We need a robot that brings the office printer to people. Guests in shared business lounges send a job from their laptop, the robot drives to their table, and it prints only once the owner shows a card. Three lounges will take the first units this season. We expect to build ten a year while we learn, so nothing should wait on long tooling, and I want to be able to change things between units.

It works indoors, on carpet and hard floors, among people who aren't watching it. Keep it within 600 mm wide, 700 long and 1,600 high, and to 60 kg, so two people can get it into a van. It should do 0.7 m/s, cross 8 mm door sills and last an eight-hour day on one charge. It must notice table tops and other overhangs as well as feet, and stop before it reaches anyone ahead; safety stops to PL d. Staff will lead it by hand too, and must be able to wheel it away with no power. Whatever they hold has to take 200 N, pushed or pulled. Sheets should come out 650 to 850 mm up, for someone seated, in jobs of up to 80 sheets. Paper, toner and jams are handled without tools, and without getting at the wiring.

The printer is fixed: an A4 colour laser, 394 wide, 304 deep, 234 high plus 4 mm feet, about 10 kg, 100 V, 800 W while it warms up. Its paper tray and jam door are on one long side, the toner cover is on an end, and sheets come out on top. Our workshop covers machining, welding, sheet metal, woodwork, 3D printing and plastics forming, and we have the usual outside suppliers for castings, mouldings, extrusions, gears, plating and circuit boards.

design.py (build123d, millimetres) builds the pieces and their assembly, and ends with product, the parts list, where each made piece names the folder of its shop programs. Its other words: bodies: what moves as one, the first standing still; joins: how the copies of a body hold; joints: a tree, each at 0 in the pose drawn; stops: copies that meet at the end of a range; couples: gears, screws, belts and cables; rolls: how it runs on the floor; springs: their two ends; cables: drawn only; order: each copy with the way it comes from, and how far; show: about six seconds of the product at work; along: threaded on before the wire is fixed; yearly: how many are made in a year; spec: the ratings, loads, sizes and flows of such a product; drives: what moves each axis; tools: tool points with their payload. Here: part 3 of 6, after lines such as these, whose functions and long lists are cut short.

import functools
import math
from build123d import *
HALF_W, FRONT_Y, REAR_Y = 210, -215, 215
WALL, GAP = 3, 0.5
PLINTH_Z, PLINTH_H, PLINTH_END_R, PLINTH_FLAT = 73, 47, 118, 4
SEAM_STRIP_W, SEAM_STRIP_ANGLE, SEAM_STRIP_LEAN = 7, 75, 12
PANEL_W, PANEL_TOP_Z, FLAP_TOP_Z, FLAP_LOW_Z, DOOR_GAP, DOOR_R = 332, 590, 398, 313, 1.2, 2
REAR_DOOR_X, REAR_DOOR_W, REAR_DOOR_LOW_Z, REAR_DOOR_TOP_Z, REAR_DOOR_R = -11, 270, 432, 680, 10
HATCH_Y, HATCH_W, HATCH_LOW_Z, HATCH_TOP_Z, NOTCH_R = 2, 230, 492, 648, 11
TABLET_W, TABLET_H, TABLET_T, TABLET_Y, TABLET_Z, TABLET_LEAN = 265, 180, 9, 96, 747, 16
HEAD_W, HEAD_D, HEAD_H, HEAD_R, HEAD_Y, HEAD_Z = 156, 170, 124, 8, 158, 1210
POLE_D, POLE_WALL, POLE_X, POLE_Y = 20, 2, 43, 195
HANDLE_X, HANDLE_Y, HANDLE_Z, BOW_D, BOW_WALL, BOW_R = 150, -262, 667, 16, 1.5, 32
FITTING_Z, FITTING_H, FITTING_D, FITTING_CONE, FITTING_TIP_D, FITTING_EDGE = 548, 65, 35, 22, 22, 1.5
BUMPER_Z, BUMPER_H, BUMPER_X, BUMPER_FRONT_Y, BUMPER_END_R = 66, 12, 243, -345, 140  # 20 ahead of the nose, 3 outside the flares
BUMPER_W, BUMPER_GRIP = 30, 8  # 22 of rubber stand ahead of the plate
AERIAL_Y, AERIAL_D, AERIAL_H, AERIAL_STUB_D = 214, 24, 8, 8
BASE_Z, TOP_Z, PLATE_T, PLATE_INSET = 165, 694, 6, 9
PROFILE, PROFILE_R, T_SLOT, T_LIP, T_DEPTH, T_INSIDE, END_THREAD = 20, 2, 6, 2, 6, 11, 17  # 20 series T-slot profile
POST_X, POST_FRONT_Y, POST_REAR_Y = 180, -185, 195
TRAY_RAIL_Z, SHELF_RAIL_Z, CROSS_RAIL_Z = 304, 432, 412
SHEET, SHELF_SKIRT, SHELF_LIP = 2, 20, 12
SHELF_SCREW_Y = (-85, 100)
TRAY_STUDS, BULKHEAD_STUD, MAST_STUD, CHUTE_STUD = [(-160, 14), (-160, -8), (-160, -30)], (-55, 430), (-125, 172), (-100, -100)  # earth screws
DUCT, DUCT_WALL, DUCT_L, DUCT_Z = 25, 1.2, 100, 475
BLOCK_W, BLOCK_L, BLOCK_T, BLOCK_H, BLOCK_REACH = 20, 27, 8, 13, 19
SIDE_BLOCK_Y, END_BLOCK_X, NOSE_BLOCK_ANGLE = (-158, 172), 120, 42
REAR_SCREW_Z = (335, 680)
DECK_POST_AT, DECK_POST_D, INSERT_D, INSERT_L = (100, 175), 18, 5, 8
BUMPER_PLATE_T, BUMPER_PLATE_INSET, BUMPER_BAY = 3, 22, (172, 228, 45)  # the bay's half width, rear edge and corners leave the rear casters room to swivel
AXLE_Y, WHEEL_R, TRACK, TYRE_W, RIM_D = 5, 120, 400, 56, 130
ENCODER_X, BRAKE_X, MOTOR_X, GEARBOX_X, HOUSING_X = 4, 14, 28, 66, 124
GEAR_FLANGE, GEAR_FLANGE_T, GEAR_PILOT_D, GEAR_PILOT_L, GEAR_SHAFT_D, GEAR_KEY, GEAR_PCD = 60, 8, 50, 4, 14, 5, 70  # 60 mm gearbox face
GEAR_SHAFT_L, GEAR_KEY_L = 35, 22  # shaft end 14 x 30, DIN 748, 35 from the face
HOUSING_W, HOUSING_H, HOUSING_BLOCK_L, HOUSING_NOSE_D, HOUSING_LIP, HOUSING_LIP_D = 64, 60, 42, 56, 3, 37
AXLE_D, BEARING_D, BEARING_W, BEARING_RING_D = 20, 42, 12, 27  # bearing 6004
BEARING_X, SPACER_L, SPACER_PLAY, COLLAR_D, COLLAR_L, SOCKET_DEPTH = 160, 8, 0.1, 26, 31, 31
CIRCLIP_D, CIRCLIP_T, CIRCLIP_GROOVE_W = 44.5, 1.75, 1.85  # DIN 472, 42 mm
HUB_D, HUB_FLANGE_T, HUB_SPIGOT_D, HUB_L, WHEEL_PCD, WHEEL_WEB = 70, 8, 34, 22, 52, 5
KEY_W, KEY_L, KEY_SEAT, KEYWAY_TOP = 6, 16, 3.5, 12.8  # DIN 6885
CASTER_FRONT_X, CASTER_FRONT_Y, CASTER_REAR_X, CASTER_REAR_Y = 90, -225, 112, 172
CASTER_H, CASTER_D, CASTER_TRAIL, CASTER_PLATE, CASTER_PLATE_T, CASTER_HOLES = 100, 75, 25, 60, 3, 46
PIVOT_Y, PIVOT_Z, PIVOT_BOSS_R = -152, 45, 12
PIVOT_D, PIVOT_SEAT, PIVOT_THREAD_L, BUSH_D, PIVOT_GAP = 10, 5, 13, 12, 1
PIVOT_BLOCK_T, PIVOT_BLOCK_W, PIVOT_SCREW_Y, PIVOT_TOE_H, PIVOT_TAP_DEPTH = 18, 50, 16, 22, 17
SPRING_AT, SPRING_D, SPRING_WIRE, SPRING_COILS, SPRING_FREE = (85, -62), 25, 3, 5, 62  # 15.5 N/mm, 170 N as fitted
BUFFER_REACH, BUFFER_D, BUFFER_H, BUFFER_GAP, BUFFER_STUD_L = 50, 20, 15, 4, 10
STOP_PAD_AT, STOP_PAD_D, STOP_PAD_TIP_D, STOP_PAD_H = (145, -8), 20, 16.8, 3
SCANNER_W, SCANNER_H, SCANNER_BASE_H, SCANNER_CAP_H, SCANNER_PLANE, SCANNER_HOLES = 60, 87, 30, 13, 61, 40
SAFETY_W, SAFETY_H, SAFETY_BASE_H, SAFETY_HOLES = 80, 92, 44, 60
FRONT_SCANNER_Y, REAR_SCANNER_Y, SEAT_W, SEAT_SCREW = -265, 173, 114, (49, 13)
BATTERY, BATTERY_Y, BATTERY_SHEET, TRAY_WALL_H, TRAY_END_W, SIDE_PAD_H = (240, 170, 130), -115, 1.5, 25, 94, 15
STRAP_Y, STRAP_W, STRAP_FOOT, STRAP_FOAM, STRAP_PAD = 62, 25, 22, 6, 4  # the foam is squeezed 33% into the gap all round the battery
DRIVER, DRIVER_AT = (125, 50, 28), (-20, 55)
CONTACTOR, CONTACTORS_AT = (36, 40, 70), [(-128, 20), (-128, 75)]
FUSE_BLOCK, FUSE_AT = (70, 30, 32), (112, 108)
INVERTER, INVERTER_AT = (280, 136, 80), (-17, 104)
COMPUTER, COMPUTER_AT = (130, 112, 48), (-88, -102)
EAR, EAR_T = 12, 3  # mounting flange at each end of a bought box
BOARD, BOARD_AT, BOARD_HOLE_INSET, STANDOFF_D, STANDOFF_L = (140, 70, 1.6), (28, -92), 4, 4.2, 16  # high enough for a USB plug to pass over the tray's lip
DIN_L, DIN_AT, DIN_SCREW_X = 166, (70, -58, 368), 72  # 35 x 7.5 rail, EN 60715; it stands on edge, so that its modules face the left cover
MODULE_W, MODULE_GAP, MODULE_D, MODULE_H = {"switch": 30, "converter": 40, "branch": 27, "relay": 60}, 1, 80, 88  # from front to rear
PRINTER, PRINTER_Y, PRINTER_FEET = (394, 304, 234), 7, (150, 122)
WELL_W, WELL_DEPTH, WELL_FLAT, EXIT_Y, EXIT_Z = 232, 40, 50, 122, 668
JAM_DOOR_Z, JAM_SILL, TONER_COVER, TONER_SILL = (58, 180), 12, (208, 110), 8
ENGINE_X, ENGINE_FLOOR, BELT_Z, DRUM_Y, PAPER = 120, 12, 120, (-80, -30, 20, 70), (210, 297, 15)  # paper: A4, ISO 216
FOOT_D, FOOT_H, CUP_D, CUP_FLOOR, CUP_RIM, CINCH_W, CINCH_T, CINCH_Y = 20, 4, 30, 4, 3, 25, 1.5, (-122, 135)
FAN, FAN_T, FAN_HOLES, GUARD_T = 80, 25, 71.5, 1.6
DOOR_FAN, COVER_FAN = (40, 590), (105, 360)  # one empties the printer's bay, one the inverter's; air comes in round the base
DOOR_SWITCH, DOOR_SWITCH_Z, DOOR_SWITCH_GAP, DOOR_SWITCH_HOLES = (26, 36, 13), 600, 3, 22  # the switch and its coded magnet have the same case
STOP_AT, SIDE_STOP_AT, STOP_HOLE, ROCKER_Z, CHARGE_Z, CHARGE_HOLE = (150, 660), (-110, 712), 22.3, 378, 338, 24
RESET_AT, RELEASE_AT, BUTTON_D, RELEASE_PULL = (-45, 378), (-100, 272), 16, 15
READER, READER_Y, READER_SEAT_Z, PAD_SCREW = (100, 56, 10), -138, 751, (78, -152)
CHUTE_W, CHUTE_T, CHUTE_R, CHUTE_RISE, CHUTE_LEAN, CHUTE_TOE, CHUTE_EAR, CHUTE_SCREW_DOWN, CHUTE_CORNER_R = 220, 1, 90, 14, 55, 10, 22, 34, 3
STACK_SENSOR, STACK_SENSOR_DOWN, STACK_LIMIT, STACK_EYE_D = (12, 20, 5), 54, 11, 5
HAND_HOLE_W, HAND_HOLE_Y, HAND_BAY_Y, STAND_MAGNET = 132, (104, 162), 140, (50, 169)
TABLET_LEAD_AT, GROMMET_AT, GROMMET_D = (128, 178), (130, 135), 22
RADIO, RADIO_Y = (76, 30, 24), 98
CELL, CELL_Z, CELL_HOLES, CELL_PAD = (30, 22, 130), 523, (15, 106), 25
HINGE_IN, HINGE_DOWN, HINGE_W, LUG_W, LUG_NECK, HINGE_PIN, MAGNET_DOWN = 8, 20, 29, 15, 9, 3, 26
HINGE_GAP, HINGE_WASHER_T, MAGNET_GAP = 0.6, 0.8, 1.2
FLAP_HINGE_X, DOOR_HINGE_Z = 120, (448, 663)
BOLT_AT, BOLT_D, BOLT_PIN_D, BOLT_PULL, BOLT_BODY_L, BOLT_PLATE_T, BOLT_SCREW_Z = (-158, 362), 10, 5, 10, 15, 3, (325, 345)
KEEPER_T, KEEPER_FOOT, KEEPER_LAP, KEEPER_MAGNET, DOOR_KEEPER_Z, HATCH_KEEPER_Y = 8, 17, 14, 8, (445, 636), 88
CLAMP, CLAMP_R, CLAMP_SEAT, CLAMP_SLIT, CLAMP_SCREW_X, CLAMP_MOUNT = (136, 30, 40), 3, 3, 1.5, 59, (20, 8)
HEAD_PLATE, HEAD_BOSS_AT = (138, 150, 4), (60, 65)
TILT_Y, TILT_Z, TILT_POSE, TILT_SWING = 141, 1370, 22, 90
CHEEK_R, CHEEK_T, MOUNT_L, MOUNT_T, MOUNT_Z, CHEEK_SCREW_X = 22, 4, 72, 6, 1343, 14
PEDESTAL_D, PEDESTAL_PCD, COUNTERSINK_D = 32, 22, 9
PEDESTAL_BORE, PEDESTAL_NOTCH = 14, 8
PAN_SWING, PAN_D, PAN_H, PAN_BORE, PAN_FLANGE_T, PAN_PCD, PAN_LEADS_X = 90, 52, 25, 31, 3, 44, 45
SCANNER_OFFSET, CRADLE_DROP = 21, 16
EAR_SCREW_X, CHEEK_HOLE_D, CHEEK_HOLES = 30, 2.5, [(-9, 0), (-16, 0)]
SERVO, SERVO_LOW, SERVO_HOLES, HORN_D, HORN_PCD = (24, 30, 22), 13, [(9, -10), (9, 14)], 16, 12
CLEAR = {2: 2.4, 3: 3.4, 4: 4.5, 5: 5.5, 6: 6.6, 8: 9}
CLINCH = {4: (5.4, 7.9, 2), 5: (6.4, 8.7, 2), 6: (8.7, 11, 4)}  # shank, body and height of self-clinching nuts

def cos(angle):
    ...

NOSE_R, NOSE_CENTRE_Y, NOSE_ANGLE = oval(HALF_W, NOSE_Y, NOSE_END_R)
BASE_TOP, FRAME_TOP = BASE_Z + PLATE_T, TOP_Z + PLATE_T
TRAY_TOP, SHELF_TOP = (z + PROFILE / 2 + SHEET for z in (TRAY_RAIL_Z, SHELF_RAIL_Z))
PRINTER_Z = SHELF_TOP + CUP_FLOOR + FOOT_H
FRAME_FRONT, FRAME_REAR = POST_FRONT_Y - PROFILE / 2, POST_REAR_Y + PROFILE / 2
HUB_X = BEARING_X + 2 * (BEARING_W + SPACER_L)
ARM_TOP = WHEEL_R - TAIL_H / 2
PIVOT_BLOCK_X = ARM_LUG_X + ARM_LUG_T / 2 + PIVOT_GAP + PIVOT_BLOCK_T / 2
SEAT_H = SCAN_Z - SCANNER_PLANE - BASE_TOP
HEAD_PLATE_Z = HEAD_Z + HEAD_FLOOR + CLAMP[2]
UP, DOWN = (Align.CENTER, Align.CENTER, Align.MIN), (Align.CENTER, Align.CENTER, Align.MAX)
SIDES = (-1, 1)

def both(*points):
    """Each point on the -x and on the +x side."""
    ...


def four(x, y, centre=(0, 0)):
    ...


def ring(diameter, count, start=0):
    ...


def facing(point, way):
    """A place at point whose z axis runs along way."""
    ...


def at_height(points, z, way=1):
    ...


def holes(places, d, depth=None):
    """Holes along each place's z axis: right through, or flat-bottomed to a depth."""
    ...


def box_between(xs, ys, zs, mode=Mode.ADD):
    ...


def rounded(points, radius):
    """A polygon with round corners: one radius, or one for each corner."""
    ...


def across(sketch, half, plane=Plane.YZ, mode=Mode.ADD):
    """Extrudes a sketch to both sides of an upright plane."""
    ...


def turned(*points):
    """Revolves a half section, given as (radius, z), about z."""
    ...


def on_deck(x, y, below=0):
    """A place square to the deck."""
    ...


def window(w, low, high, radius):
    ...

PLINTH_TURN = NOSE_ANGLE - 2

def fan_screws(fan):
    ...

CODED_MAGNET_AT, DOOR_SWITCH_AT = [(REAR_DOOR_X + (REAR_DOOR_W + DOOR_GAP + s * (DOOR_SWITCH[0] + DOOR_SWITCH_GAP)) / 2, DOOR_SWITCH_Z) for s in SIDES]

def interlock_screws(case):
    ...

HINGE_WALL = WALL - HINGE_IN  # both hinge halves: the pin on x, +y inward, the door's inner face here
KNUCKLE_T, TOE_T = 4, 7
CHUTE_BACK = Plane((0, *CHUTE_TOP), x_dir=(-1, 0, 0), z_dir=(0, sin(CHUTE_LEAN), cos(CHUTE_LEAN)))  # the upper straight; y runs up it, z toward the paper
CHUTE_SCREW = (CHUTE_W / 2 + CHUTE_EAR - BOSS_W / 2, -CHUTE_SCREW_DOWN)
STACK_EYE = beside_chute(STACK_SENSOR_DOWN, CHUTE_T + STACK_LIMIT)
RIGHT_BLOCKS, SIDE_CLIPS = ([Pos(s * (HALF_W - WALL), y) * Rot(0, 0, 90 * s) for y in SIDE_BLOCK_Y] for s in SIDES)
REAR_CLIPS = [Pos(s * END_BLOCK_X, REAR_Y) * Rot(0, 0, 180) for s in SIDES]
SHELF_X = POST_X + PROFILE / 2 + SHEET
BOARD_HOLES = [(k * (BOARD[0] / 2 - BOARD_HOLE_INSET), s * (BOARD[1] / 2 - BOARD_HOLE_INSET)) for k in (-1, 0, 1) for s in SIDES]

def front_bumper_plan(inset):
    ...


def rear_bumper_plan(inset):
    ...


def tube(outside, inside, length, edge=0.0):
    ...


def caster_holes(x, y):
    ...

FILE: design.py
def make_interface_board():
    with BuildPart() as board:
        with BuildSketch():
            RectangleRounded(*BOARD[:2], 2)
        extrude(amount=BOARD[2])
        holes(BOARD_HOLES, 3.2)
    return board.part


# ================================================================ Standard parts
HEADS = {  # head across, head high, key
    "ISO4762": {2: (3.8, 2, 1.5), 3: (5.5, 3, 2.5), 4: (7, 4, 3), 5: (8.5, 5, 4), 6: (10, 6, 5), 8: (13, 8, 6)},
    "ISO7380": {3: (5.7, 1.65, 2), 4: (7.6, 2.2, 2.5), 5: (9.5, 2.75, 3), 6: (10.5, 3.3, 4), 8: (14, 4.4, 5)},
    "ISO10642": {4: (9, 2.5, 2.5), 5: (11.2, 3.1, 3), 6: (13.4, 3.7, 4)},
    "TAPPING": {2.9: (5.5, 2.4, 1.8), 4.2: (8, 3.5, 2.5)},
}


def key_socket(top, key, depth):
    with BuildSketch(Plane.XY.offset(top)) as hexagon:
        RegularPolygon(key / 2, 6, major_radius=False)
    extrude(hexagon.sketch, amount=-depth, mode=Mode.SUBTRACT)


@functools.cache
def screw(standard):
    kind, size = standard.split()
    d, length = map(float, size.lstrip("M").split("x"))
    head, high, key = HEADS[kind][d]
    shank = [(0, -length), (0.1 * d, -length), (d / 2, 0.8 * d - length)] if kind == "TAPPING" else [(0, -length), (0.38 * d, -length), (d / 2, 0.12 * d - length)]
    top = {"ISO4762": [(d / 2, 0), (head / 2, 0), (head / 2, 0.9 * high), (0.45 * head, high), (0, high)],
           "ISO7380": [(d / 2, 0), (head / 2, 0), (head / 2, 0.15 * high), (0.42 * head, 0.55 * high), (0.22 * head, high), (0, high)],
           "TAPPING": [(d / 2, 0), (head / 2, 0), (head / 2, 0.58 * high), (0.32 * head, high), (0, high)],
           "ISO10642": [(d / 2, -high), (head / 2, 0), (0, 0)]}[kind]
    with BuildPart() as part:
        turned(*shank, *top)
        key_socket(top[-1][1], key, 0.55 * high)
    return part.part


def nut(d, flats, height, collar=0.0):
    with BuildPart() as part:
        with BuildSketch():
            RegularPolygon(flats / 2, 6, major_radius=False)
        extrude(amount=height)
        if collar:
            Cylinder(0.46 * flats, height + collar, align=UP)
        Hole(d / 2)
    return part.part


def clinch_nut(d):
    shank, body, height = CLINCH[d]
    with BuildPart() as part:
        turned((d / 2, -0.9), (shank / 2, -0.9), (shank / 2, 0), (body / 2, 0), (body / 2, height), (d / 2, height))
    return part.part


def make_insert():
    with BuildPart() as insert:
        turned((2, -INSERT_L), (INSERT_D / 2, -INSERT_L), (INSERT_D / 2, 0), (2, 0))
    return insert.part


def make_slot_nut():
    """z = 0 is the profile's face, and the slot runs along y; a sprung ball presses on the slot's floor."""
    section = [(T_SLOT / 2 - 0.2, -0.5), (T_SLOT / 2 - 0.2, -T_LIP), (T_INSIDE / 2 - 0.4, -T_LIP), (T_INSIDE / 2 - 0.4, -3.3), (2.9, 0.5 - T_DEPTH)]
    with BuildPart() as part:
        across(rounded(section + [(-x, z) for x, z in section[::-1]], 0), 6, Plane.XZ)
        with Locations((0, 4.3, 1.2 - T_DEPTH)):
            Sphere(1.2)
        holes([(0, 0)], 5)
    return part.part


def make_hub_key():
    with BuildPart() as key:
        with BuildSketch():
            SlotOverall(KEY_L - 0.02, KEY_W - 0.02)
        extrude(amount=KEY_W)
    return key.part


def make_circlip():
    with BuildPart() as clip:
        add(tube(CIRCLIP_D - 0.1, HOUSING_LIP_D, CIRCLIP_T))
        box_between((-3, 3), (0, CIRCLIP_D), (0, CIRCLIP_T), Mode.SUBTRACT)
        holes(both((5.5, HOUSING_LIP_D / 2 + 1)), 2)
    return clip.part


SHOULDER_L = PIVOT_BLOCK_T + 2 + PIVOT_SEAT


def make_shoulder_screw():
    end = -SHOULDER_L - PIVOT_THREAD_L
    with BuildPart() as part:
        turned((0, end), (3.2, end), (4, end + 0.8), (4, -SHOULDER_L), (PIVOT_D / 2 - 0.02, -SHOULDER_L), (PIVOT_D / 2 - 0.02, 0), (8, 0), (8, 7), (0, 7))
        key_socket(7, 5, 4)
    return part.part


def make_buffer():
    with BuildPart() as buffer:
        turned((0, -BUFFER_STUD_L), (3, -BUFFER_STUD_L), (3, 0), (BUFFER_D / 2, 0), (BUFFER_D / 2, BUFFER_H), (0, BUFFER_H))
    return buffer.part


def make_stop_pad():
    with BuildPart() as pad:
        turned((0, -STOP_PAD_H), (STOP_PAD_TIP_D / 2, -STOP_PAD_H), (STOP_PAD_D / 2, 0), (0, 0))
    return pad.part


def make_pivot_bush():
    """Its flange lies between the block and the arm's lug."""
    with BuildPart() as bush:
        turned((PIVOT_D / 2, 0), (BUSH_D / 2 + 0.01, 0), (BUSH_D / 2 + 0.01, PIVOT_BLOCK_T), (9, PIVOT_BLOCK_T), (9, PIVOT_BLOCK_T + 0.9), (PIVOT_D / 2, PIVOT_BLOCK_T + 0.9))
    return bush.part


def make_bushing(d, bore, grip, barb=0.0):
    with BuildPart() as bushing:
        nose = [(d / 2 + barb, -grip)] * (barb > 0)
        turned((bore / 2, -grip - 2), (d / 2 - 0.5, -grip - 2), *nose, (d / 2, -grip), (d / 2, 0), (d / 2 + 1.5, 0), (d / 2 + 1.5, 1.5), (bore / 2, 1.5))
    return bushing.part


def make_grommet():
    r = GROMMET_D / 2
    with BuildPart() as grommet:
        turned((r - 2, -WALL - 1.5), (r, -WALL - 1.5), (r + 0.8, -WALL), (r, -WALL), (r, 0), (r + 2, 0), (r + 1.5, 1.5), (r - 2, 1.5))
    return grommet.part


LUG_END, LUG_T = (15, 0, 2), 0.8

def make_earth_lug():
    with BuildPart() as lug:
        add(tube(8, 4.3, LUG_T))
        box_between((3, 10), (-2, 2), (0, LUG_T))
        with Locations(facing(LUG_END, (1, 0, 0))):
            Cylinder(1.8, 7, align=DOWN)
    return lug.part


def make_wiring_duct():
    with BuildPart() as duct:
        with BuildSketch():
            RectangleRounded(DUCT, DUCT, 1.5)
            Rectangle(DUCT - 2 * DUCT_WALL, DUCT - 2 * DUCT_WALL, mode=Mode.SUBTRACT)
        extrude(amount=DUCT_L)
        with Locations(Plane.XZ), Locations((0, DUCT_L / 2)), GridLocations(0, 12, 1, 7):
            Box(DUCT - 10, 4, DUCT, mode=Mode.SUBTRACT)
    return duct.part


def make_cinch_strap():
    """Runs over the printer and under both side rails."""
    x, top, low = PRINTER[0] / 2, PRINTER_Z + PRINTER[2], SHELF_RAIL_Z - PROFILE / 2
    half = [(SHELF_X + 1, low), (x, PRINTER_Z), (x, top)]
    inside = rounded(half + [(-a, b) for a, b in half[::-1]], [2, 20, 6, 6, 20, 2])
    with BuildPart() as strap:
        with BuildSketch(Plane.XZ):
            add(inside)
            offset(amount=CINCH_T)
            add(inside, mode=Mode.SUBTRACT)
        extrude(amount=CINCH_W / 2, both=True)
    return strap.part


# ================================================================ Bought units: gearmotor, wheel and caster
# The gearmotor's parts share one origin, in the middle of the robot; their leads leave toward +x.
GEAR_SHAFT_END, MOTOR_SHAFT_D, BRAKE_BOSS, ENCODER_LEAD = HOUSING_X + GEAR_SHAFT_L, 8, 7, 4.5


def make_gearbox():
    with BuildPart() as case:
        with BuildSketch(Plane.XY.offset(HOUSING_X)):
            RectangleRounded(GEAR_FLANGE, GEAR_FLANGE, 4)
        extrude(amount=-GEAR_FLANGE_T)
        turned((0, GEARBOX_X), (30, GEARBOX_X), (30, GEARBOX_X + 6), (28, GEARBOX_X + 6), (28, HOUSING_X), (GEAR_PILOT_D / 2 - 0.02, HOUSING_X), (GEAR_PILOT_D / 2 - 0.02, HOUSING_X + 3), (0, HOUSING_X + 3))
        holes(at_height([(0, 0)], HOUSING_X - 14), 46, HOUSING_X - GEARBOX_X - 14)
        holes([(0, 0, HOUSING_X)], 17.1)
        holes(at_height(ring(GEAR_PCD, 4, 45), HOUSING_X), CLEAR[5])
    return case.part


def make_gearbox_output():
    """Planet carrier and keyed shaft."""
    with BuildPart() as output:
        turned((6, GEARBOX_X + 3), (22.5, GEARBOX_X + 3), (22.5, HOUSING_X - 14.2), (8.5, HOUSING_X - 14.2), (8.5, HOUSING_X + 3.1), (11, HOUSING_X + 3.1), (11, HOUSING_X + 4), (GEAR_SHAFT_D / 2 - 0.01, HOUSING_X + 4),
               (GEAR_SHAFT_D / 2 - 0.01, GEAR_SHAFT_END - 0.5), (GEAR_SHAFT_D / 2 - 0.5, GEAR_SHAFT_END), (0, GEAR_SHAFT_END), (0, GEARBOX_X + 20), (6, GEARBOX_X + 20))
        box_between((0.02 - GEAR_KEY / 2, GEAR_KEY / 2 - 0.02), (0, GEAR_SHAFT_D / 2 + 2), (GEAR_SHAFT_END - 4 - GEAR_KEY_L, GEAR_SHAFT_END - 4))
    return output.part


def lead_boss(radius, z, beside=0):
    with Locations(facing((radius - 4, beside, z), (1, 0, 0))):
        Cylinder(5, 7, align=UP)


def make_motor_stator():
    bore = MOTOR_SHAFT_D / 2 + 0.05
    with BuildPart() as stator:
        turned((bore, MOTOR_X), (29, MOTOR_X), (30, MOTOR_X + 1), (30, GEARBOX_X), (bore, GEARBOX_X), (bore, GEARBOX_X - 5), (17, GEARBOX_X - 5), (17, MOTOR_X + 5), (bore, MOTOR_X + 5))
        lead_boss(30, (MOTOR_X + GEARBOX_X) / 2)
    return stator.part


def make_motor_rotor():
    """Shaft, magnets and sun pinion."""
    r = MOTOR_SHAFT_D / 2
    with BuildPart() as rotor:
        turned((0, ENCODER_X + 3), (r, ENCODER_X + 3), (r, MOTOR_X + 5.2), (16.5, MOTOR_X + 5.2), (16.5, GEARBOX_X - 5.2), (r, GEARBOX_X - 5.2), (r, GEARBOX_X + 4), (5.5, GEARBOX_X + 4), (5.5, GEARBOX_X + 18), (0, GEARBOX_X + 18))
    return rotor.part


def make_brake():
    with BuildPart() as brake:
        turned((6, BRAKE_X), (28, BRAKE_X), (28, MOTOR_X), (23, MOTOR_X), (23, MOTOR_X - 3.4), (6, MOTOR_X - 3.4))
        for s in SIDES:  # the coil's lead and the release cable
            lead_boss(28, (BRAKE_X + MOTOR_X) / 2, s * BRAKE_BOSS)
    return brake.part


def make_brake_disc():
    with BuildPart() as disc:
        turned((MOTOR_SHAFT_D / 2, MOTOR_X - 3.2), (22, MOTOR_X - 3.2), (22, MOTOR_X - 0.2), (MOTOR_SHAFT_D / 2, MOTOR_X - 0.2))
    return disc.part


def make_encoder():
    with BuildPart() as encoder:
        turned((0, ENCODER_X), (19, ENCODER_X), (21, ENCODER_X + 2), (21, BRAKE_X), (18, BRAKE_X), (18, ENCODER_X + 2), (0, ENCODER_X + 2))
        box_between((18, 24), (-ENCODER_LEAD - 4, ENCODER_LEAD + 4), (ENCODER_X + 2, BRAKE_X - 1))  # one lead to the driver, one to the safety relay
    return encoder.part


def make_code_wheel():
    with BuildPart() as wheel:
        turned((MOTOR_SHAFT_D / 2, ENCODER_X + 4), (16, ENCODER_X + 4), (16, ENCODER_X + 5), (6, ENCODER_X + 5), (6, ENCODER_X + 8), (MOTOR_SHAFT_D / 2, ENCODER_X + 8))
    return wheel.part


RIM_SEAT_R, RIM_HALF, WEB_Z = RIM_D / 2 - 5, TYRE_W / 2 - 4, HUB_X + HUB_FLANGE_T - TRACK / 2


def make_rim():
    r, inside = RIM_D / 2, RIM_SEAT_R - 4
    with BuildPart() as rim:
        turned((HUB_SPIGOT_D / 2, WEB_Z), (inside, WEB_Z), (inside, 2 - RIM_HALF), (inside + 2, -RIM_HALF), (r, -RIM_HALF), (r, 3 - RIM_HALF), (RIM_SEAT_R, 3 - RIM_HALF), (RIM_SEAT_R, RIM_HALF - 3), (r, RIM_HALF - 3),
               (r, RIM_HALF), (inside + 2, RIM_HALF), (inside - 8, WEB_Z + WHEEL_WEB), (HUB_SPIGOT_D / 2, WEB_Z + WHEEL_WEB))
        holes(ring(WHEEL_PCD, 6), CLEAR[5])
    return rim.part


def make_tyre():
    half = [(RIM_SEAT_R, RIM_HALF - 3), (RIM_D / 2, RIM_HALF - 3), (RIM_D / 2, RIM_HALF), (RIM_D / 2 + 16, TYRE_W / 2), (WHEEL_R, TYRE_W / 2)]
    radii = [0, 0, 0, 20, 16]
    with BuildPart() as tyre:
        revolve(Plane.XZ * rounded(half + [(r, -z) for r, z in half[::-1]], radii + radii[::-1]), Axis.Z)
        for z in (-7, 7):
            with Locations((0, 0, z - 1.5)):
                add(tube(2 * WHEEL_R + 2, 2 * WHEEL_R - 4, 3), mode=Mode.SUBTRACT)
    return tyre.part


CASTER_AXLE = (0, CASTER_TRAIL, CASTER_D / 2 - CASTER_H)


def make_caster_plate():
    with BuildPart() as plate:
        with BuildSketch():
            RectangleRounded(CASTER_PLATE, CASTER_PLATE, 6)
        extrude(amount=-CASTER_PLATE_T)
        turned((0, 0), (22, 0), (22, -8), (6, -8), (6, -14), (12, -14), (12, -17), (0, -17))
        holes(four(CASTER_HOLES / 2, CASTER_HOLES / 2), CLEAR[6])
    return plate.part


def make_caster_fork():
    y, z = CASTER_AXLE[1:]
    with BuildPart() as fork:
        across(rounded([(-14, -10), (14, -10), (y + 12, z - 9), (y - 8, z - 9)], [0, 0, 7, 7]), 15.5)
        box_between((-13, 13), (-40, 60), (-13.9, -CASTER_H), Mode.SUBTRACT)
        turned((0, -8.05), (23, -8.05), (23, -12), (21, -13.9), (0, -13.9))
        holes([(0, 0, -8)], 12.1, 8)
        with Locations(CASTER_AXLE):
            Cylinder(4, 35, rotation=(0, 90, 0))
    return fork.part


def make_caster_wheel():
    half = [(4.05, 12.8), (9, 12.8), (11, 9), (26, 9), (28, 12), (CASTER_D / 2, 12)]
    radii = [0, 0, 0, 0, 0, 6]
    with BuildPart() as wheel:
        revolve(Plane.XZ * rounded(half + [(r, -z) for r, z in half[::-1]], radii + radii[::-1]), Axis.Z)
    return wheel.part


def safety_edge(plan):
    """A hollow rubber switch strip, pushed over the edge of its plate; drawn solid"""
    outer, inner, plate = plan(0), plan(BUMPER_W), plan(BUMPER_W - BUMPER_GRIP)
    with BuildPart() as strip:
        extrude(outer, amount=BUMPER_H / 2, both=True)
        fillet([e for e in strip.edges() if e.bounding_box().size.Z < 0.01 and e.length < 2 * BUMPER_X - 1], BUMPER_H / 2 - 1.5)
        extrude(inner, amount=BUMPER_H, both=True, mode=Mode.SUBTRACT)
        extrude(plate, amount=BUMPER_PLATE_T / 2, both=True, mode=Mode.SUBTRACT)
    return strip.part


def make_front_bumper():
    return safety_edge(front_bumper_plan)


def make_rear_bumper():
    return safety_edge(rear_bumper_plan)


# ================================================================ Bought units: sensors and electrics
SCANNER_LEAD, SCANNER_SIDE_THREAD = (17, SCANNER_W / 2, SCANNER_BASE_H - 4), (EAR_SCREW_X - SCANNER_OFFSET, -SCANNER_W / 2, CRADLE_DROP)


def make_scanner():
    neck = SCANNER_H - SCANNER_CAP_H
    with BuildPart() as scanner:
        with BuildSketch():
            RectangleRounded(SCANNER_W, SCANNER_W, 7)
        extrude(amount=SCANNER_BASE_H)
        chamfer(scanner.edges().group_by(Axis.Z)[-1], 1)
        turned((0, SCANNER_BASE_H), (28, SCANNER_BASE_H), (27, SCANNER_BASE_H + 13), (22, SCANNER_BASE_H + 16), (24, neck), (0, neck))
        with Locations(facing(SCANNER_LEAD, (0, 1, 0))):
            Cylinder(3, 4)
        holes(at_height(four(SCANNER_HOLES / 2, SCANNER_HOLES / 2), 0, -1), 3, 6)
        holes([facing(SCANNER_SIDE_THREAD, (0, -1, 0))], 3, 6)
    return scanner.part


def make_scanner_cap():
    with BuildPart() as cap:
        turned((0, 0), (24, 0), (29, 4), (29, SCANNER_CAP_H - 4), (24, SCANNER_CAP_H), (0, SCANNER_CAP_H))
    return cap.part


SAFETY_LEADS = {"signals": (SAFETY_W / 2, 12, 30), "data": (SAFETY_W / 2, 28, 30)}


def make_safety_scanner():
    """Its window's middle is the scan plane; both leads leave at the side."""
    with BuildPart() as scanner:
        with BuildSketch():
            RectangleRounded(SAFETY_W, SAFETY_W, 12)
        extrude(amount=SAFETY_BASE_H)
        chamfer(scanner.edges().group_by(Axis.Z)[-1], 2)
        turned((0, SAFETY_BASE_H), (29, SAFETY_BASE_H), (35, SAFETY_H - 12), (37, SAFETY_H - 12), (37, SAFETY_H - 2), (35, SAFETY_H), (0, SAFETY_H))
        with Locations(*[facing(point, (1, 0, 0)) for point in SAFETY_LEADS.values()]):
            Cylinder(4, 4)
        holes(at_height(four(SAFETY_HOLES / 2, SAFETY_HOLES / 2), 0, -1), 4, 10)
    return scanner.part


PAN_SLEEVE_D = PAN_BORE + 5


def make_pan_servo():
    with BuildPart() as servo:
        add(tube(PAN_D, PAN_SLEEVE_D + 0.1, PAN_H - 1, 0.5))
        with Locations(facing((1 - PAN_D / 2, 0, PAN_H / 2), (-1, 0, 0))):
            Cylinder(3, 3, align=UP)
        holes(at_height(ring(PAN_PCD, 4, 45), 0, -1), 3, 6)
    return servo.part


def make_pan_output():
    r, under = PAN_SLEEVE_D / 2, PAN_H - PAN_FLANGE_T
    with BuildPart() as output:
        turned((PAN_BORE / 2, 0.5), (r, 0.5), (r, PAN_H - 0.9), (r + 3, PAN_H - 0.9), (r + 3, PAN_H), (PEDESTAL_BORE / 2, PAN_H), (PEDESTAL_BORE / 2, under), (PAN_BORE / 2, under))
        holes(at_height(ring(PEDESTAL_PCD, 4, 45), PAN_H), CLEAR[4])
    return output.part


def make_aerial():
    r, stub = AERIAL_D / 2, AERIAL_STUB_D / 2
    with BuildPart() as aerial:
        revolve(Plane.XZ * rounded([(0, -2 * WALL), (stub, -2 * WALL), (stub, 0), (r, 0), (r, AERIAL_H / 2), (stub, AERIAL_H / 2), (stub, AERIAL_H), (0, AERIAL_H)], [0, 0, 0, 0, 2, 0, 2, 0]), Axis.Z)
    return aerial.part


def make_servo():
    """Its output points along +z from the origin."""
    with BuildPart() as servo:
        box_between((-SERVO[0] / 2, SERVO[0] / 2), (-SERVO_LOW, SERVO[1] - SERVO_LOW), (-SERVO[2], 0))
        fillet(servo.edges().filter_by(Axis.Z), 2)
        holes([(0, 0)], 6.1, 8)
        holes(both(*SERVO_HOLES), 2.2)
    return servo.part


HORN_L = CHEEK_T + 1


def make_servo_horn():
    with BuildPart() as horn:
        turned((0, -7.9), (3, -7.9), (3, 0.1), (HORN_D / 2, 0.1), (HORN_D / 2, HORN_L), (0, HORN_L))
        holes(at_height(ring(HORN_PCD, 4, 45), HORN_L), 2, 4)
    return horn.part


CELL_THREADS = [(x, CELL[2] / 2 + z) for x, z in four(CELL_HOLES[0] / 2, CELL_HOLES[1] / 2)]


def make_load_cell():
    with BuildPart() as cell:
        box_between((-CELL[0] / 2, CELL[0] / 2), (0, CELL[1]), (0, CELL[2]))
        box_between((-CELL[0], CELL[0]), (0, 0.8), (CELL_PAD, CELL[2] - CELL_PAD), Mode.SUBTRACT)
        holes([facing((0, CELL[1] / 2, CELL[2] / 2 + z), (1, 0, 0)) for z in (-18, 18)], 16)
        box_between((-CELL[0], CELL[0]), (CELL[1] / 2 - 3, CELL[1] / 2 + 3), (CELL[2] / 2 - 18, CELL[2] / 2 + 18), Mode.SUBTRACT)
        holes([facing((x, 0, z), (0, 1, 0)) for x, z in CELL_THREADS], 6)
    return cell.part


SCREEN = (TABLET_W - 30, TABLET_H - 36)
PLUG_UP = 42


def make_tablet():
    with BuildPart() as tablet:
        extrude(Plane.XZ * window(TABLET_W, 0, TABLET_H, 7), amount=-TABLET_T)
        fillet(tablet.faces().sort_by(Axis.Y)[-1].edges(), 2)
        extrude(Plane.XZ * window(SCREEN[0] + 2, (TABLET_H - SCREEN[1]) / 2 - 1, (TABLET_H + SCREEN[1]) / 2 + 1, 2), amount=-1, mode=Mode.SUBTRACT)
        holes([facing((0, 0, z), (0, -1, 0)) for z in (11, TABLET_H - 9)], 6, 0.4)  # home key and camera
        box_between((TABLET_W / 2 - 6, TABLET_W), (3, 5.5), (PLUG_UP - 4, PLUG_UP + 4), Mode.SUBTRACT)
    return tablet.part


def make_tablet_screen():
    with BuildPart() as glass:
        extrude(Plane.XZ * window(SCREEN[0], (TABLET_H - SCREEN[1]) / 2, (TABLET_H + SCREEN[1]) / 2, 1), amount=-1)
    return glass.part


def make_tablet_plug():
    with BuildPart() as plug:
        box_between((0, 10), (0.5, 14), (-4.5, 4.5))
        fillet(plug.edges().filter_by(Axis.Y), 2)
        box_between((-6, 0), (2.99, 5.51), (-4, 4))
    return plug.part


def make_reader():
    with BuildPart() as reader:
        Box(*READER, align=DOWN)
        fillet(reader.edges().filter_by(Axis.Z), 3)
    return reader.part


# Sockets and terminals of each bought box, in its own coordinates: name: (point on its face, way out)
TOP, BELOW, AHEAD, BEHIND = (0, 0, 1), (0, 0, -1), (0, -1, 0), (0, 1, 0)
SOCKET_H = 6
SOCKETS = {
    "battery": {name: ((x, BATTERY[1] / 2, z), BEHIND) for name, x, z in (("plus", 95, 80), ("minus", -25, 60), ("converter minus", 60, 105), ("driver minus", 15, 85), ("enable", 20, 110), ("charge", 40, 105))},
    "fuse": {name: ((x, 0, FUSE_BLOCK[2]), TOP) for name, x in (("inverter", -24), ("drives", -8), ("converter", 8), ("battery", 24))},
    **{unit: {name: ((x, y, CONTACTOR[2]), TOP) for name, x, y in (("in", -9, -10), ("out", -9, 10), ("coil", 9, 0))} for unit in ("first contactor", "second contactor")},
    "driver": {name: ((x, y, DRIVER[2]), TOP) for name, x, y in (("right motor", -30, 14), ("right encoder", 5, 14), ("left encoder", 25, 14), ("left motor", 52, 14), ("plus", -52, 14),
                                                                     ("bus", -45, -14), ("inhibit", -22, -14), ("minus", 12, -14), ("safety", 32, -14), ("logic", 52, -14))},
    "inverter": {name: ((x, -INVERTER[1] / 2, z), AHEAD) for name, x, z in (("plus", -95, 55), ("minus", -55, 55), ("mains", -122, 62), ("earth", -130, 22), ("remote", -110, 22))},
    "computer": {**{name: ((x, COMPUTER[1] / 2, 25), BEHIND) for name, x in (("power", 30), ("network", 50), ("driver", 10), ("inverter", -25))},
                 **{name: ((x, -COMPUTER[1] / 2, 25), AHEAD) for name, x in (("stack", -30), ("printer", -10), ("reader", 10), ("tablet", 30), ("board", 50))}},
    "converter": {name: ((x, y, MODULE_H), TOP) for name, x, y in (("plus", -12, -30), ("minus", 4, -30), ("through", -12, -10), ("out", -12, 30))},
    "branch": {name: ((x, y, MODULE_H), TOP) for name, x, y in (("computer", -7, 32), ("12 V", -7, 20), ("board", 7, 32), ("servos", 7, 20), ("switch", -7, -32), ("24 V", -7, -20), ("driver", 7, -32), ("relay", 7, -20))},
    "relay": {"door": ((MODULE_W["relay"] / 2, 20, MODULE_H - 10), (1, 0, 0))} | {name: ((14 * (k % 4 - 1.5), 15 * (2 - k // 4), MODULE_H), TOP) for k, name in enumerate((
        "board", "inverter in", "inverter out", "servo in", "front scanner", "reset", "servo out", "stop", "front bumper", "release", "rear scanner", "rear bumper",
        "first contactor", "second contactor", "driver", "power", "right brake", "left brake", "right encoder", "left encoder"))},
    "switch": {name: ((0, y, MODULE_H), TOP) for name, y in (("mast", 30), ("computer", 15), ("rear scanner", 0), ("front scanner", -15), ("power", -30))},
    "radio": {**{name: ((12.5 * (k - 2.5), 0, RADIO[2]), TOP) for k, name in enumerate(("pan", "power", "aerial", "data", "scanner", "servo"))}, "servo power": ((-29.5, RADIO[1] / 2, 18), BEHIND)},
    "printer": {"mains": ((-105, -PRINTER[1] / 2, 40), AHEAD), "data": ((-80, -PRINTER[1] / 2, 40), AHEAD)},
}


def sockets(unit):
    with Locations(*[facing(*place) for place in SOCKETS[unit].values()]):
        Box(11, 11, SOCKET_H, align=UP)


def eared_box(unit, size, screws, fins=0):
    with BuildPart() as box:
        Box(*size, align=UP)
        fillet(box.edges().filter_by(Axis.Z), 3)
        if fins:
            with Locations((0, 0, size[2])), GridLocations(10, 0, fins, 1):
                Box(5, size[1], 8, align=DOWN, mode=Mode.SUBTRACT)
        with BuildSketch():
            RectangleRounded(size[0] + 2 * EAR, size[1] - 8 if len(screws) > 2 else 20, 3)
        extrude(amount=EAR_T)
        holes(screws, CLEAR[4])
        sockets(unit)
    return box.part


def din_module(unit):
    """Clips over the lips of a 35 mm rail; z = 0 is the rail's foot."""
    width = MODULE_W[unit]
    with BuildPart() as module:
        box_between((-width / 2, width / 2), (-MODULE_D / 2, MODULE_D / 2), (3, MODULE_H))
        chamfer(module.edges().filter_by(Axis.X).group_by(Axis.Z)[-1], 2)
        across(rounded([(-17.6, 7.5), (17.6, 7.5), (17.6, 6.5), (16.9, 6.5), (18.5, 3), (-18.5, 3), (-16.9, 6.5), (-17.6, 6.5)], 0), width, mode=Mode.SUBTRACT)
        sockets(unit)
    return module.part


def make_branch_fuses():
    """Six blade fuses stand in its face, between the terminals."""
    with BuildPart() as holder:
        add(din_module("branch"))
        with Locations((0, 0, MODULE_H)), GridLocations(13, 8, 2, 3):
            Box(11, 4, 8, align=UP)
    return holder.part


def make_din_rail():
    half = [(17.5, 7.5), (12.5, 7.5), (12.5, 1), (0, 1), (0, 0), (13.5, 0), (13.5, 6.5), (17.5, 6.5)]
    with BuildPart() as rail:
        across(rounded(half, 0), DIN_L / 2)
        mirror(about=Plane.XZ)
        holes(both((DIN_SCREW_X, 0)), CLEAR[4])
    return rail.part


def make_battery():
    with BuildPart() as battery:
        Box(*BATTERY, align=UP)
        fillet(battery.edges(), 4)
        sockets("battery")
    return battery.part


# The printer's own doors: the origin is on the pins, y points outward.
JAM_HINGE, JAM_DOOR = Pos(0, PRINTER[1] / 2, JAM_DOOR_Z[0]), (WELL_W, JAM_DOOR_Z[1] - JAM_DOOR_Z[0])
TONER_HINGE = Pos(PRINTER[0] / 2, HATCH_Y - PRINTER_Y, BELT_Z - TONER_COVER[1] / 2) * Rot(0, 0, -90)


def doorway(hinge, size, reach):
    """The opening for one of them, with its two eyes and the sill that it folds down on."""
    x, low = size[0] / 2 + 0.2, -WALL - 0.2
    with Locations(hinge):
        box_between((-x, x), (-2 * WALL, reach), (low, size[1] + 0.2), Mode.SUBTRACT)
        box_between((-x, x), (0, reach), (low - 4, low))
        box_between((-x, x), (4, reach), (low, 0))
        for s in SIDES:
            box_between((s * x, s * (x + 5)), (-1, 4), (low - 4, 4))
        holes([facing((x + 5, 0, 0), (1, 0, 0))], 3.2, 2 * x + 10)


def make_printer():
    """Its tray and jam door face the rear door, and its toner cover the hatch; sheets leave the wall of the top well, toward the front."""
    w, d, h = PRINTER
    exit_y, exit_z = EXIT_Y - PRINTER_Y, EXIT_Z - PRINTER_Z
    with BuildPart() as printer:
        Box(w, d, h, align=UP)
        fillet(printer.edges().filter_by(Axis.Z), 15)
        fillet(printer.edges().group_by(Axis.Z)[-1], 6)
        across(rounded([(exit_y, h + 1), (exit_y, h - WELL_DEPTH), (exit_y - WELL_FLAT, h - WELL_DEPTH), (30 - d / 2, h + 1)], [0, 3, 60, 0]), WELL_W / 2, mode=Mode.SUBTRACT)
        box_between((3 - WELL_W / 2, WELL_W / 2 - 3), (exit_y, exit_y + 15), (exit_z - 2, exit_z + 4), Mode.SUBTRACT)
        box_between((3 - WELL_W / 2, WELL_W / 2 - 3), (0, d), (12, 45), Mode.SUBTRACT)  # paper tray
        box_between((WELL_W / 2 + 15, w / 2 - 20), (25 - d / 2, -20), (h - 1, h), Mode.SUBTRACT)  # control panel
        with Locations(*[(-w / 2, 60, 120 + 9 * k) for k in range(7)]):
            Box(6, 90, 4, mode=Mode.SUBTRACT)
        with BuildPart(mode=Mode.SUBTRACT):
            extrude(Pos(0, 0, ENGINE_FLOOR) * window(w - 2 * WALL, WALL - d / 2, d / 2 - WALL, 12), amount=h - ENGINE_FLOOR - 2 * WALL)
            box_between((-WELL_W / 2 - WALL, WELL_W / 2 + WALL), (-d, exit_y + WALL), (h - WELL_DEPTH - WALL, h), Mode.SUBTRACT)
        doorway(JAM_HINGE, JAM_DOOR, JAM_SILL)
        doorway(TONER_HINGE, TONER_COVER, TONER_SILL)
        with Locations(*four(*PRINTER_FEET)):
            Cylinder(FOOT_D / 2, FOOT_H, align=DOWN)
        sockets("printer")
    return printer.part


def printer_door(width, height):
    with BuildPart() as door:
        box_between((-width / 2, width / 2), (-WALL, 0), (0, height))
        Cylinder(WALL, width, rotation=(0, 90, 0))
        Cylinder(1.5, width + 10, rotation=(0, 90, 0))
        box_between((-40, 40), (0, 8), (height - 10, height - 6))
    return door.part


def make_jam_door():
    """Folds down, and lays feed, transfer and fuser rollers open."""
    return printer_door(*JAM_DOOR)


def make_toner_cover():
    """Folds out through the hatch's opening. The printer's own interlock cuts its drive and high voltage while this is open."""
    return printer_door(*TONER_COVER)


def make_engine_plate():
    with BuildPart() as plate:
        across(window(PRINTER[1] - 2 * WALL - 4, ENGINE_FLOOR, PRINTER[2] - 2 * WALL, 3), 0.5)
    return plate.part


def make_roller(d):
    """A roller of the print engine, between its two plates."""
    with BuildPart() as roller:
        Cylinder(d / 2, 2 * ENGINE_X - 16, rotation=(0, 90, 0))
        Cylinder(3, 2 * ENGINE_X, rotation=(0, 90, 0))
    return roller.part


def make_transfer_belt():
    with BuildPart() as belt:
        with BuildSketch(Plane.YZ):
            SlotOverall(236, 20)
            SlotCenterToCenter(180, 16, mode=Mode.SUBTRACT)
        extrude(amount=ENGINE_X, both=True)
    return belt.part


def make_imaging_unit():
    """Drum on the origin, with its LED bar and developer under it."""
    with BuildPart() as unit:
        Cylinder(12, 2 * ENGINE_X - 10, rotation=(0, 90, 0))
        across(rounded([(-16, -8), (-12, -44), (26, -44), (26, -2), (10, -2), (6, -8)], 2), ENGINE_X)
    return unit.part


def make_toner_cartridge():
    with BuildPart() as toner:
        Box(60, 42, 100, align=(Align.MIN, Align.CENTER, Align.CENTER))
        fillet(toner.edges().filter_by(Axis.X), 8)
    return toner.part


def make_printer_drive():
    """Gear train, motor board and outer-rotor motor; z runs outward."""
    with BuildPart() as unit:
        extrude(window(120, -60, 60, 8), amount=14)
        Box(70, 70, 18, align=UP)
        Cylinder(28, 38, align=UP)
    return unit.part


def make_printer_boards():
    """Controller, mains supply and high-voltage supply on their carrier; z runs outward."""
    with BuildPart() as unit:
        Box(140, 180, 8, align=UP)
        for at, size in (((-30, -50), (40, 40, 38)), ((30, -55), (50, 24, 30)), ((0, 0), (110, 14, 24)), ((-20, 55), (28, 28, 11)), ((35, 55), (14, 44, 12))):
            with Locations(at):
                Box(*size, align=UP)
    return unit.part


def make_paper():
    with BuildPart() as stack:
        Box(*PAPER, align=UP)
    return stack.part


def make_fan():
    with BuildPart() as fan:
        with BuildSketch():
            RectangleRounded(FAN, FAN, 4)
            Circle(FAN / 2 - 2, mode=Mode.SUBTRACT)
        extrude(amount=FAN_T)
        Cylinder(16, FAN_T - 2, align=UP)
        with PolarLocations(26, 4, 45):
            Box(26, 3, 3, align=UP)
        with Locations((0, 0, 14)), PolarLocations(23.5, 7):
            Box(24, 18, 1.2, rotation=(40, 0, 0))
        holes(four(FAN_HOLES / 2, FAN_HOLES / 2), CLEAR[4])
    return fan.part


def make_fan_guard():
    with BuildPart() as guard:
        with BuildSketch():
            for r in range(FAN // 2 - 1, 5, -7):
                Circle(r)
                Circle(r - GUARD_T, mode=Mode.SUBTRACT)
            for angle in (45, 135):
                Rectangle(FAN_HOLES / cos(45), GUARD_T, rotation=angle)
            with Locations(*four(FAN_HOLES / 2, FAN_HOLES / 2)):
                Circle(CLEAR[4] / 2 + GUARD_T)
                Circle(CLEAR[4] / 2, mode=Mode.SUBTRACT)
        extrude(amount=GUARD_T)
    return guard.part


STOP_BARREL, CHARGE_BARREL = 35, 24


def make_stop_button():
    with BuildPart() as button:
        revolve(Plane.XZ * rounded([(0, -STOP_BARREL), (11, -STOP_BARREL), (11, 0), (15, 0), (15, 8), (10, 8), (10, 14), (20, 14), (20, 24), (0, 24)], [0] * 8 + [7, 0]), Axis.Z)
    return button.part


def make_charge_socket():
    with BuildPart() as socket:
        turned((0, -CHARGE_BARREL), (CHARGE_HOLE / 2, -CHARGE_BARREL), (CHARGE_HOLE / 2, 0), (15, 0), (14, 3), (9.5, 3), (9.5, -8), (0, -8))
        holes(at_height(ring(9, 3, 90), -8), 2.5, 8)
    return socket.part


RESET_BARREL, RELEASE_BARREL = 26, 42


def make_reset_button():
    r = BUTTON_D / 2
    with BuildPart() as button:
        turned((0, -RESET_BARREL), (r, -RESET_BARREL), (r, 0), (r + 2, 0), (r + 1, 2), (r - 2, 2), (r - 2, 4), (0, 4))
    return button.part


def make_release_body():
    """Two Bowden cables and the lead of its switch leave at the back."""
    r, back = BUTTON_D / 2, -RELEASE_BARREL
    with BuildPart() as body:
        turned((0, back), (r, back), (r, 0), (r + 3, 0), (r + 3, 3), (4.05, 3), (4.05, -5), (6, -5), (6, -8 - RELEASE_PULL), (0, -8 - RELEASE_PULL))
    return body.part


def make_release_knob():
    foot = -8 - RELEASE_PULL
    with BuildPart() as knob:
        revolve(Plane.XZ * rounded([(0, foot), (5.9, foot), (5.9, foot + 3), (4, foot + 3), (4, 12), (14, 14), (14, 21), (0, 21)], [0] * 5 + [1, 3, 0]), Axis.Z)
    return knob.part


BOLT_STEM = BOLT_PLATE_T + 5


def make_bolt_body():
    """z = 0 is the shoulder that bears on its plate."""
    r, pin = BOLT_D / 2, BOLT_PIN_D / 2 + 0.05
    with BuildPart() as body:
        turned((pin, -BOLT_STEM), (r, -BOLT_STEM), (r, 0), (r + 1.5, 0), (r + 1.5, BOLT_BODY_L), (pin, BOLT_BODY_L), (pin, BOLT_PULL + 3), (r - 1, BOLT_PULL + 3), (r - 1, 0), (pin, 0))
    return body.part


def make_bolt_pin():
    r, tip, knob = BOLT_PIN_D / 2, -BOLT_STEM - BOLT_PULL, BOLT_BODY_L + GAP
    with BuildPart() as pin:
        turned((0, tip), (r - 0.5, tip), (r, tip + 0.5), (r, 0), (BOLT_D / 2 - 1.1, 0), (BOLT_D / 2 - 1.1, 3), (r, 3), (r, knob), (6, knob), (6, knob + 4), (10, knob + 6), (10, knob + 9), (0, knob + 9))
    return pin.part


def make_stack_sensor():
    with BuildPart() as sensor:
        Box(*STACK_SENSOR, align=UP)
        fillet(sensor.edges().filter_by(Axis.Z), 1.5)
        Cylinder(STACK_EYE_D / 2 - GAP, 2, align=DOWN)
    return sensor.part


def interlock_case():
    """The door switch and its coded magnet face each other across the rear door's free edge."""
    with BuildPart() as case:
        Box(*DOOR_SWITCH, align=UP)
        fillet(case.edges().filter_by(Axis.Z), 1)
        holes(interlock_screws((0, 0)), CLEAR[4])
    return case.part


def make_rocker():
    with BuildPart() as switch:
        Box(21, 15, 2, align=UP)
        Box(19, 12.7, 11, align=DOWN)
        Box(7.8, 4.8, 17, align=DOWN)
        across(rounded([(-8.3, 2), (8.3, 2), (8.3, 5), (0, 3), (-8.3, 3)], 0), 5, Plane.XZ)
    return switch.part


# ================================================================ Where the pieces go; the first of a pair is at -x, the robot's right
def upright(y):
    """For a flat cover drawn in x and z; its thickness runs from y toward the front."""
    return Plane((0, y, 0), x_dir=(1, 0, 0), z_dir=AHEAD).location


def on_wall(points, y, way):
    return [Plane((x, y, z), x_dir=(1, 0, 0), z_dir=way).location for x, z in points]


def on_drives(*stations, turn=0):
    return [at * Pos(0, 0, x) * Rot(0, 0, turn) for at in DRIVES for x in stations]


def within(places, points):
    return [at * point for at in places for point in points]


DRIVES = [Plane((0, AXLE_Y, WHEEL_R), x_dir=(0, s, 0), z_dir=(s, 0, 0)).location for s in SIDES]
GEARMOTORS = [DRIVES[0] * Rot(0, 0, 180), DRIVES[1]]
HOUSINGS = within(GEARMOTORS, [Pos(0, 0, HOUSING_X) * Rot(0, 0, 180)])
BEARINGS = on_drives(BEARING_X, BEARING_X + BEARING_W + SPACER_L)
CASTERS = [Pos(x, y, CASTER_H) for x, y in both((CASTER_FRONT_X, CASTER_FRONT_Y), (CASTER_REAR_X, CASTER_REAR_Y))]
CASTER_HOLE_POINTS = caster_holes(CASTER_FRONT_X, CASTER_FRONT_Y) + caster_holes(CASTER_REAR_X, CASTER_REAR_Y)
PIVOTS = [Plane((s * (PIVOT_BLOCK_X + PIVOT_BLOCK_T / 2), PIVOT_Y, PIVOT_Z), x_dir=(0, -s, 0), z_dir=(-s, 0, 0)).location for s in SIDES]
PIVOT_BLOCKS = [Plane.YZ.offset(s * PIVOT_BLOCK_X - PIVOT_BLOCK_T / 2).location * Pos(PIVOT_Y, PIVOT_Z) for s in SIDES]
SPRING_SEATS = at_height(both(SPRING_AT), ARM_TOP) + at_height(both(SPRING_AT), BASE_Z, -1)
SEATS = [Pos(0, FRONT_SCANNER_Y, BASE_TOP), Pos(0, REAR_SCANNER_Y, BASE_TOP) * Rot(0, 0, 180)]
CRADLE = Pos(0, TILT_Y, TILT_Z) * Rot(0, -TILT_POSE, 0)
SAFETY_SCANNERS = within(SEATS, [Pos(0, 0, SEAT_H)])
TOP_SCANNER = CRADLE * Pos(SCANNER_OFFSET, 0, -CRADLE_DROP)
CHEEKS = [upright(y) * Pos(0, TILT_Z) for y in (TILT_Y - MOUNT_L / 2, TILT_Y + MOUNT_L / 2 + CHEEK_T)]
CLAMPS = [Pos(0, POLE_Y, TOP_Z - CLAMP[2]), Pos(0, POLE_Y, HEAD_PLATE_Z) * Rot(0, 180, 0)]
FLAP_PIVOT = (0, FRONT_Y + HINGE_IN, FLAP_TOP_Z - HINGE_DOWN)
DOOR_PIVOT = (REAR_DOOR_X - REAR_DOOR_W / 2 + HINGE_DOWN, REAR_Y - HINGE_IN, sum(DOOR_HINGE_Z) / 2)
HINGES = [Pos(FLAP_PIVOT) * Pos(s * FLAP_HINGE_X) for s in SIDES] + [Plane((*DOOR_PIVOT[:2], z), x_dir=(0, 0, -1), z_dir=(-1, 0, 0)).location for z in DOOR_HINGE_Z]
KEEPERS = ([Plane((REAR_DOOR_X + REAR_DOOR_W / 2, REAR_Y - WALL, z), x_dir=TOP, z_dir=AHEAD).location for z in DOOR_KEEPER_Z]
           + [Plane((HALF_W - WALL, HATCH_Y + s * HATCH_KEEPER_Y, z), x_dir=way, z_dir=(-1, 0, 0)).location for z, way in ((HATCH_LOW_Z, AHEAD), (HATCH_TOP_Z, BEHIND)) for s in SIDES])

MAGNETS = (within(HINGES[:2], [facing((0, HINGE_WALL + KNUCKLE_T + MAGNET_GAP, -MAGNET_DOWN), BEHIND)]) + within(HINGES[:2], [facing((0, HINGE_WALL + KNUCKLE_T, -MAGNET_DOWN), AHEAD)])
           + within(KEEPERS, [Pos(0, KEEPER_MAGNET, 3 + GAP)]) + within(KEEPERS, [Pos(0, KEEPER_MAGNET)]) + [on_deck(x, y, below) for below in (WALL, -GAP) for x, y in both(STAND_MAGNET)])
CLIPS = within([Pos(0, 0, FRAME_TOP)], SIDE_CLIPS) + within([Pos(0, 0, BASE_TOP)], SIDE_CLIPS + REAR_CLIPS)
BLOCKS = ([Pos(s * END_BLOCK_X, FRONT_Y + WALL, FRAME_TOP) for s in SIDES] + within([Pos(0, 0, FRAME_TOP)], RIGHT_BLOCKS)
          + [Pos(0, 0, BASE_Z) * at * Rot(0, 180, 0) for at in RIGHT_BLOCKS])
SEAM_STRIPS = [Pos(0, NOSE_CENTRE_Y, PLINTH_Z) * Rot(0, 0, s * PLINTH_TURN) * Pos(s * PLINTH_FLAT, WALL + PLINTH_END_R - NOSE_R) * Rot(0, 0, s * (SEAM_STRIP_ANGLE - PLINTH_TURN))
               * upright(-PLINTH_END_R - WALL / 2) * Rot(0, 90 - 90 * s, 0) * Pos(0, 0, -WALL / 2) for s in SIDES]
BLOCK_SEATS = within(BLOCKS, [Pos(0, BLOCK_REACH, BLOCK_T)])
BOLT_PLATE = Plane.YZ.offset(POST_X - PROFILE / 2 - BOLT_PLATE_T).location
BOLT = BOLT_PLATE * Pos(*BOLT_AT, BOLT_PLATE_T)
BOLT_FIXINGS = [Plane((POST_X - PROFILE / 2, POST_FRONT_Y, z), x_dir=BEHIND, z_dir=(-1, 0, 0)).location for z in BOLT_SCREW_Z]
STACK_SENSOR_PLACE = Plane.YZ.offset(CHUTE_W / 2 + WALL).location * Pos(STACK_EYE) * Rot(0, 0, -CHUTE_LEAN)
DIN_RAIL = Plane(DIN_AT, x_dir=BEHIND, z_dir=(1, 0, 0)).location
DIN_SCREWS = within([DIN_RAIL], [Pos(s * DIN_SCREW_X) for s in SIDES])
MODULE_STEPS = [width + MODULE_GAP for width in MODULE_W.values()]
RAIL_ENDS = ([at for z in (TRAY_RAIL_Z, SHELF_RAIL_Z) for y, way in ((FRAME_FRONT, AHEAD), (FRAME_REAR, BEHIND)) for at in on_wall(both((POST_X, z)), y, way)]
             + [Plane((s * (POST_X + PROFILE / 2), POST_REAR_Y, CROSS_RAIL_Z), x_dir=BEHIND, z_dir=(s, 0, 0)).location for s in SIDES])
FANS = [DOOR_FAN, COVER_FAN]
FAN_SCREWS = fan_screws(DOOR_FAN) + fan_screws(COVER_FAN)
CODED_MAGNET_PLACE, DOOR_SWITCH_PLACE = on_wall([CODED_MAGNET_AT, DOOR_SWITCH_AT], REAR_Y - WALL, AHEAD)
INTERLOCK_SCREWS = interlock_screws(CODED_MAGNET_AT) + interlock_screws(DOOR_SWITCH_AT)
STOP_BUTTONS = on_wall([STOP_AT], REAR_Y, BEHIND) + [Plane((HALF_W, *SIDE_STOP_AT), x_dir=BEHIND, z_dir=(1, 0, 0)).location]
RESET, RELEASE = on_wall([RESET_AT], REAR_Y, BEHIND) + on_wall([RELEASE_AT], REAR_Y + WALL, BEHIND)
STRAPS = [Pos(0, BATTERY_Y + s * STRAP_Y) for s in SIDES]
FITTINGS = [Pos(x, HANDLE_Y, FITTING_Z) for x in (-HANDLE_X, HANDLE_X)]
SHELF_FIXINGS = [Plane((s * (SHELF_X - SHEET), y, z), x_dir=(0, 0, 1), z_dir=(s, 0, 0)).location for z in (TRAY_RAIL_Z, SHELF_RAIL_Z) for s in SIDES for y in SHELF_SCREW_Y]
REAR_SCREWS = both(*[(POST_X, z) for z in REAR_SCREW_Z])
HEAD_TOP, HEAD_PLATE_TOP, BATTERY_Z = HEAD_Z + HEAD_H, HEAD_PLATE_Z + HEAD_PLATE[2], BASE_TOP + BATTERY_SHEET
PEDESTAL_SCREWS = [(x, y + TILT_Y) for x, y in ring(PEDESTAL_PCD, 4, 45)]
UNITS = {"battery": Pos(0, BATTERY_Y, BATTERY_Z), "fuse": Pos(*FUSE_AT, BASE_TOP), "driver": Pos(*DRIVER_AT, BASE_TOP),
         "first contactor": Pos(*CONTACTORS_AT[0], BASE_TOP), "second contactor": Pos(*CONTACTORS_AT[1], BASE_TOP),
         "inverter": Pos(*INVERTER_AT, TRAY_TOP), "computer": Pos(*COMPUTER_AT, TRAY_TOP), "radio": Pos(0, RADIO_Y, HEAD_PLATE_TOP), "printer": Pos(0, PRINTER_Y, PRINTER_Z),
         **{unit: DIN_RAIL * Pos(sum(MODULE_STEPS[:k]) + (MODULE_STEPS[k] - sum(MODULE_STEPS)) / 2) for k, unit in enumerate(MODULE_W)}}
BOARD_Z = TRAY_TOP - SHEET + STANDOFF_L
BOARD_PLACE = Pos(*BOARD_AT, BOARD_Z) * Rot(0, 0, 90)
LUGS = {**{f"tray {k}": Pos(*at, TRAY_TOP) for k, at in enumerate(TRAY_STUDS, 1)}, "handle": on_wall([BULKHEAD_STUD], FRAME_FRONT, BEHIND)[0], "mast": Pos(*MAST_STUD, TOP_Z) * Rot(0, 180, 0),
        "top": Pos(*CHUTE_STUD, FRAME_TOP) * Rot(0, 0, 180), "chute": CHUTE_BACK.location * Pos(*CHUTE_SCREW) * Rot(180, 0, 90)}
ON_LUGS = within(LUGS.values(), [Pos(0, 0, LUG_T)])
SIDE_PADS = [Pos(0, BATTERY_Y, BASE_TOP + TRAY_WALL_H - SIDE_PAD_H / 2) * Rot(0, 0, 90 * k) * Pos(s * BATTERY[k % 2] / 5, BATTERY[1 - k % 2] / 2 + STRAP_PAD) * Rot(90, 0, 0) for k in range(4) for s in SIDES]
DUCTS = [Pos(-POST_X, POST_REAR_Y - (PROFILE + DUCT) / 2, DUCT_Z) * Rot(0, 0, 90), Pos(POST_X - (PROFILE + DUCT) / 2, POST_REAR_Y, DUCT_Z)]
FEED_ROLLERS = [(95, ENGINE_FLOOR + PAPER[2] + 7), (139, 70), (124, 70), (138, BELT_Z), (134, 205), (134, 220)]  # pick-up, feed pair, transfer, exit pair
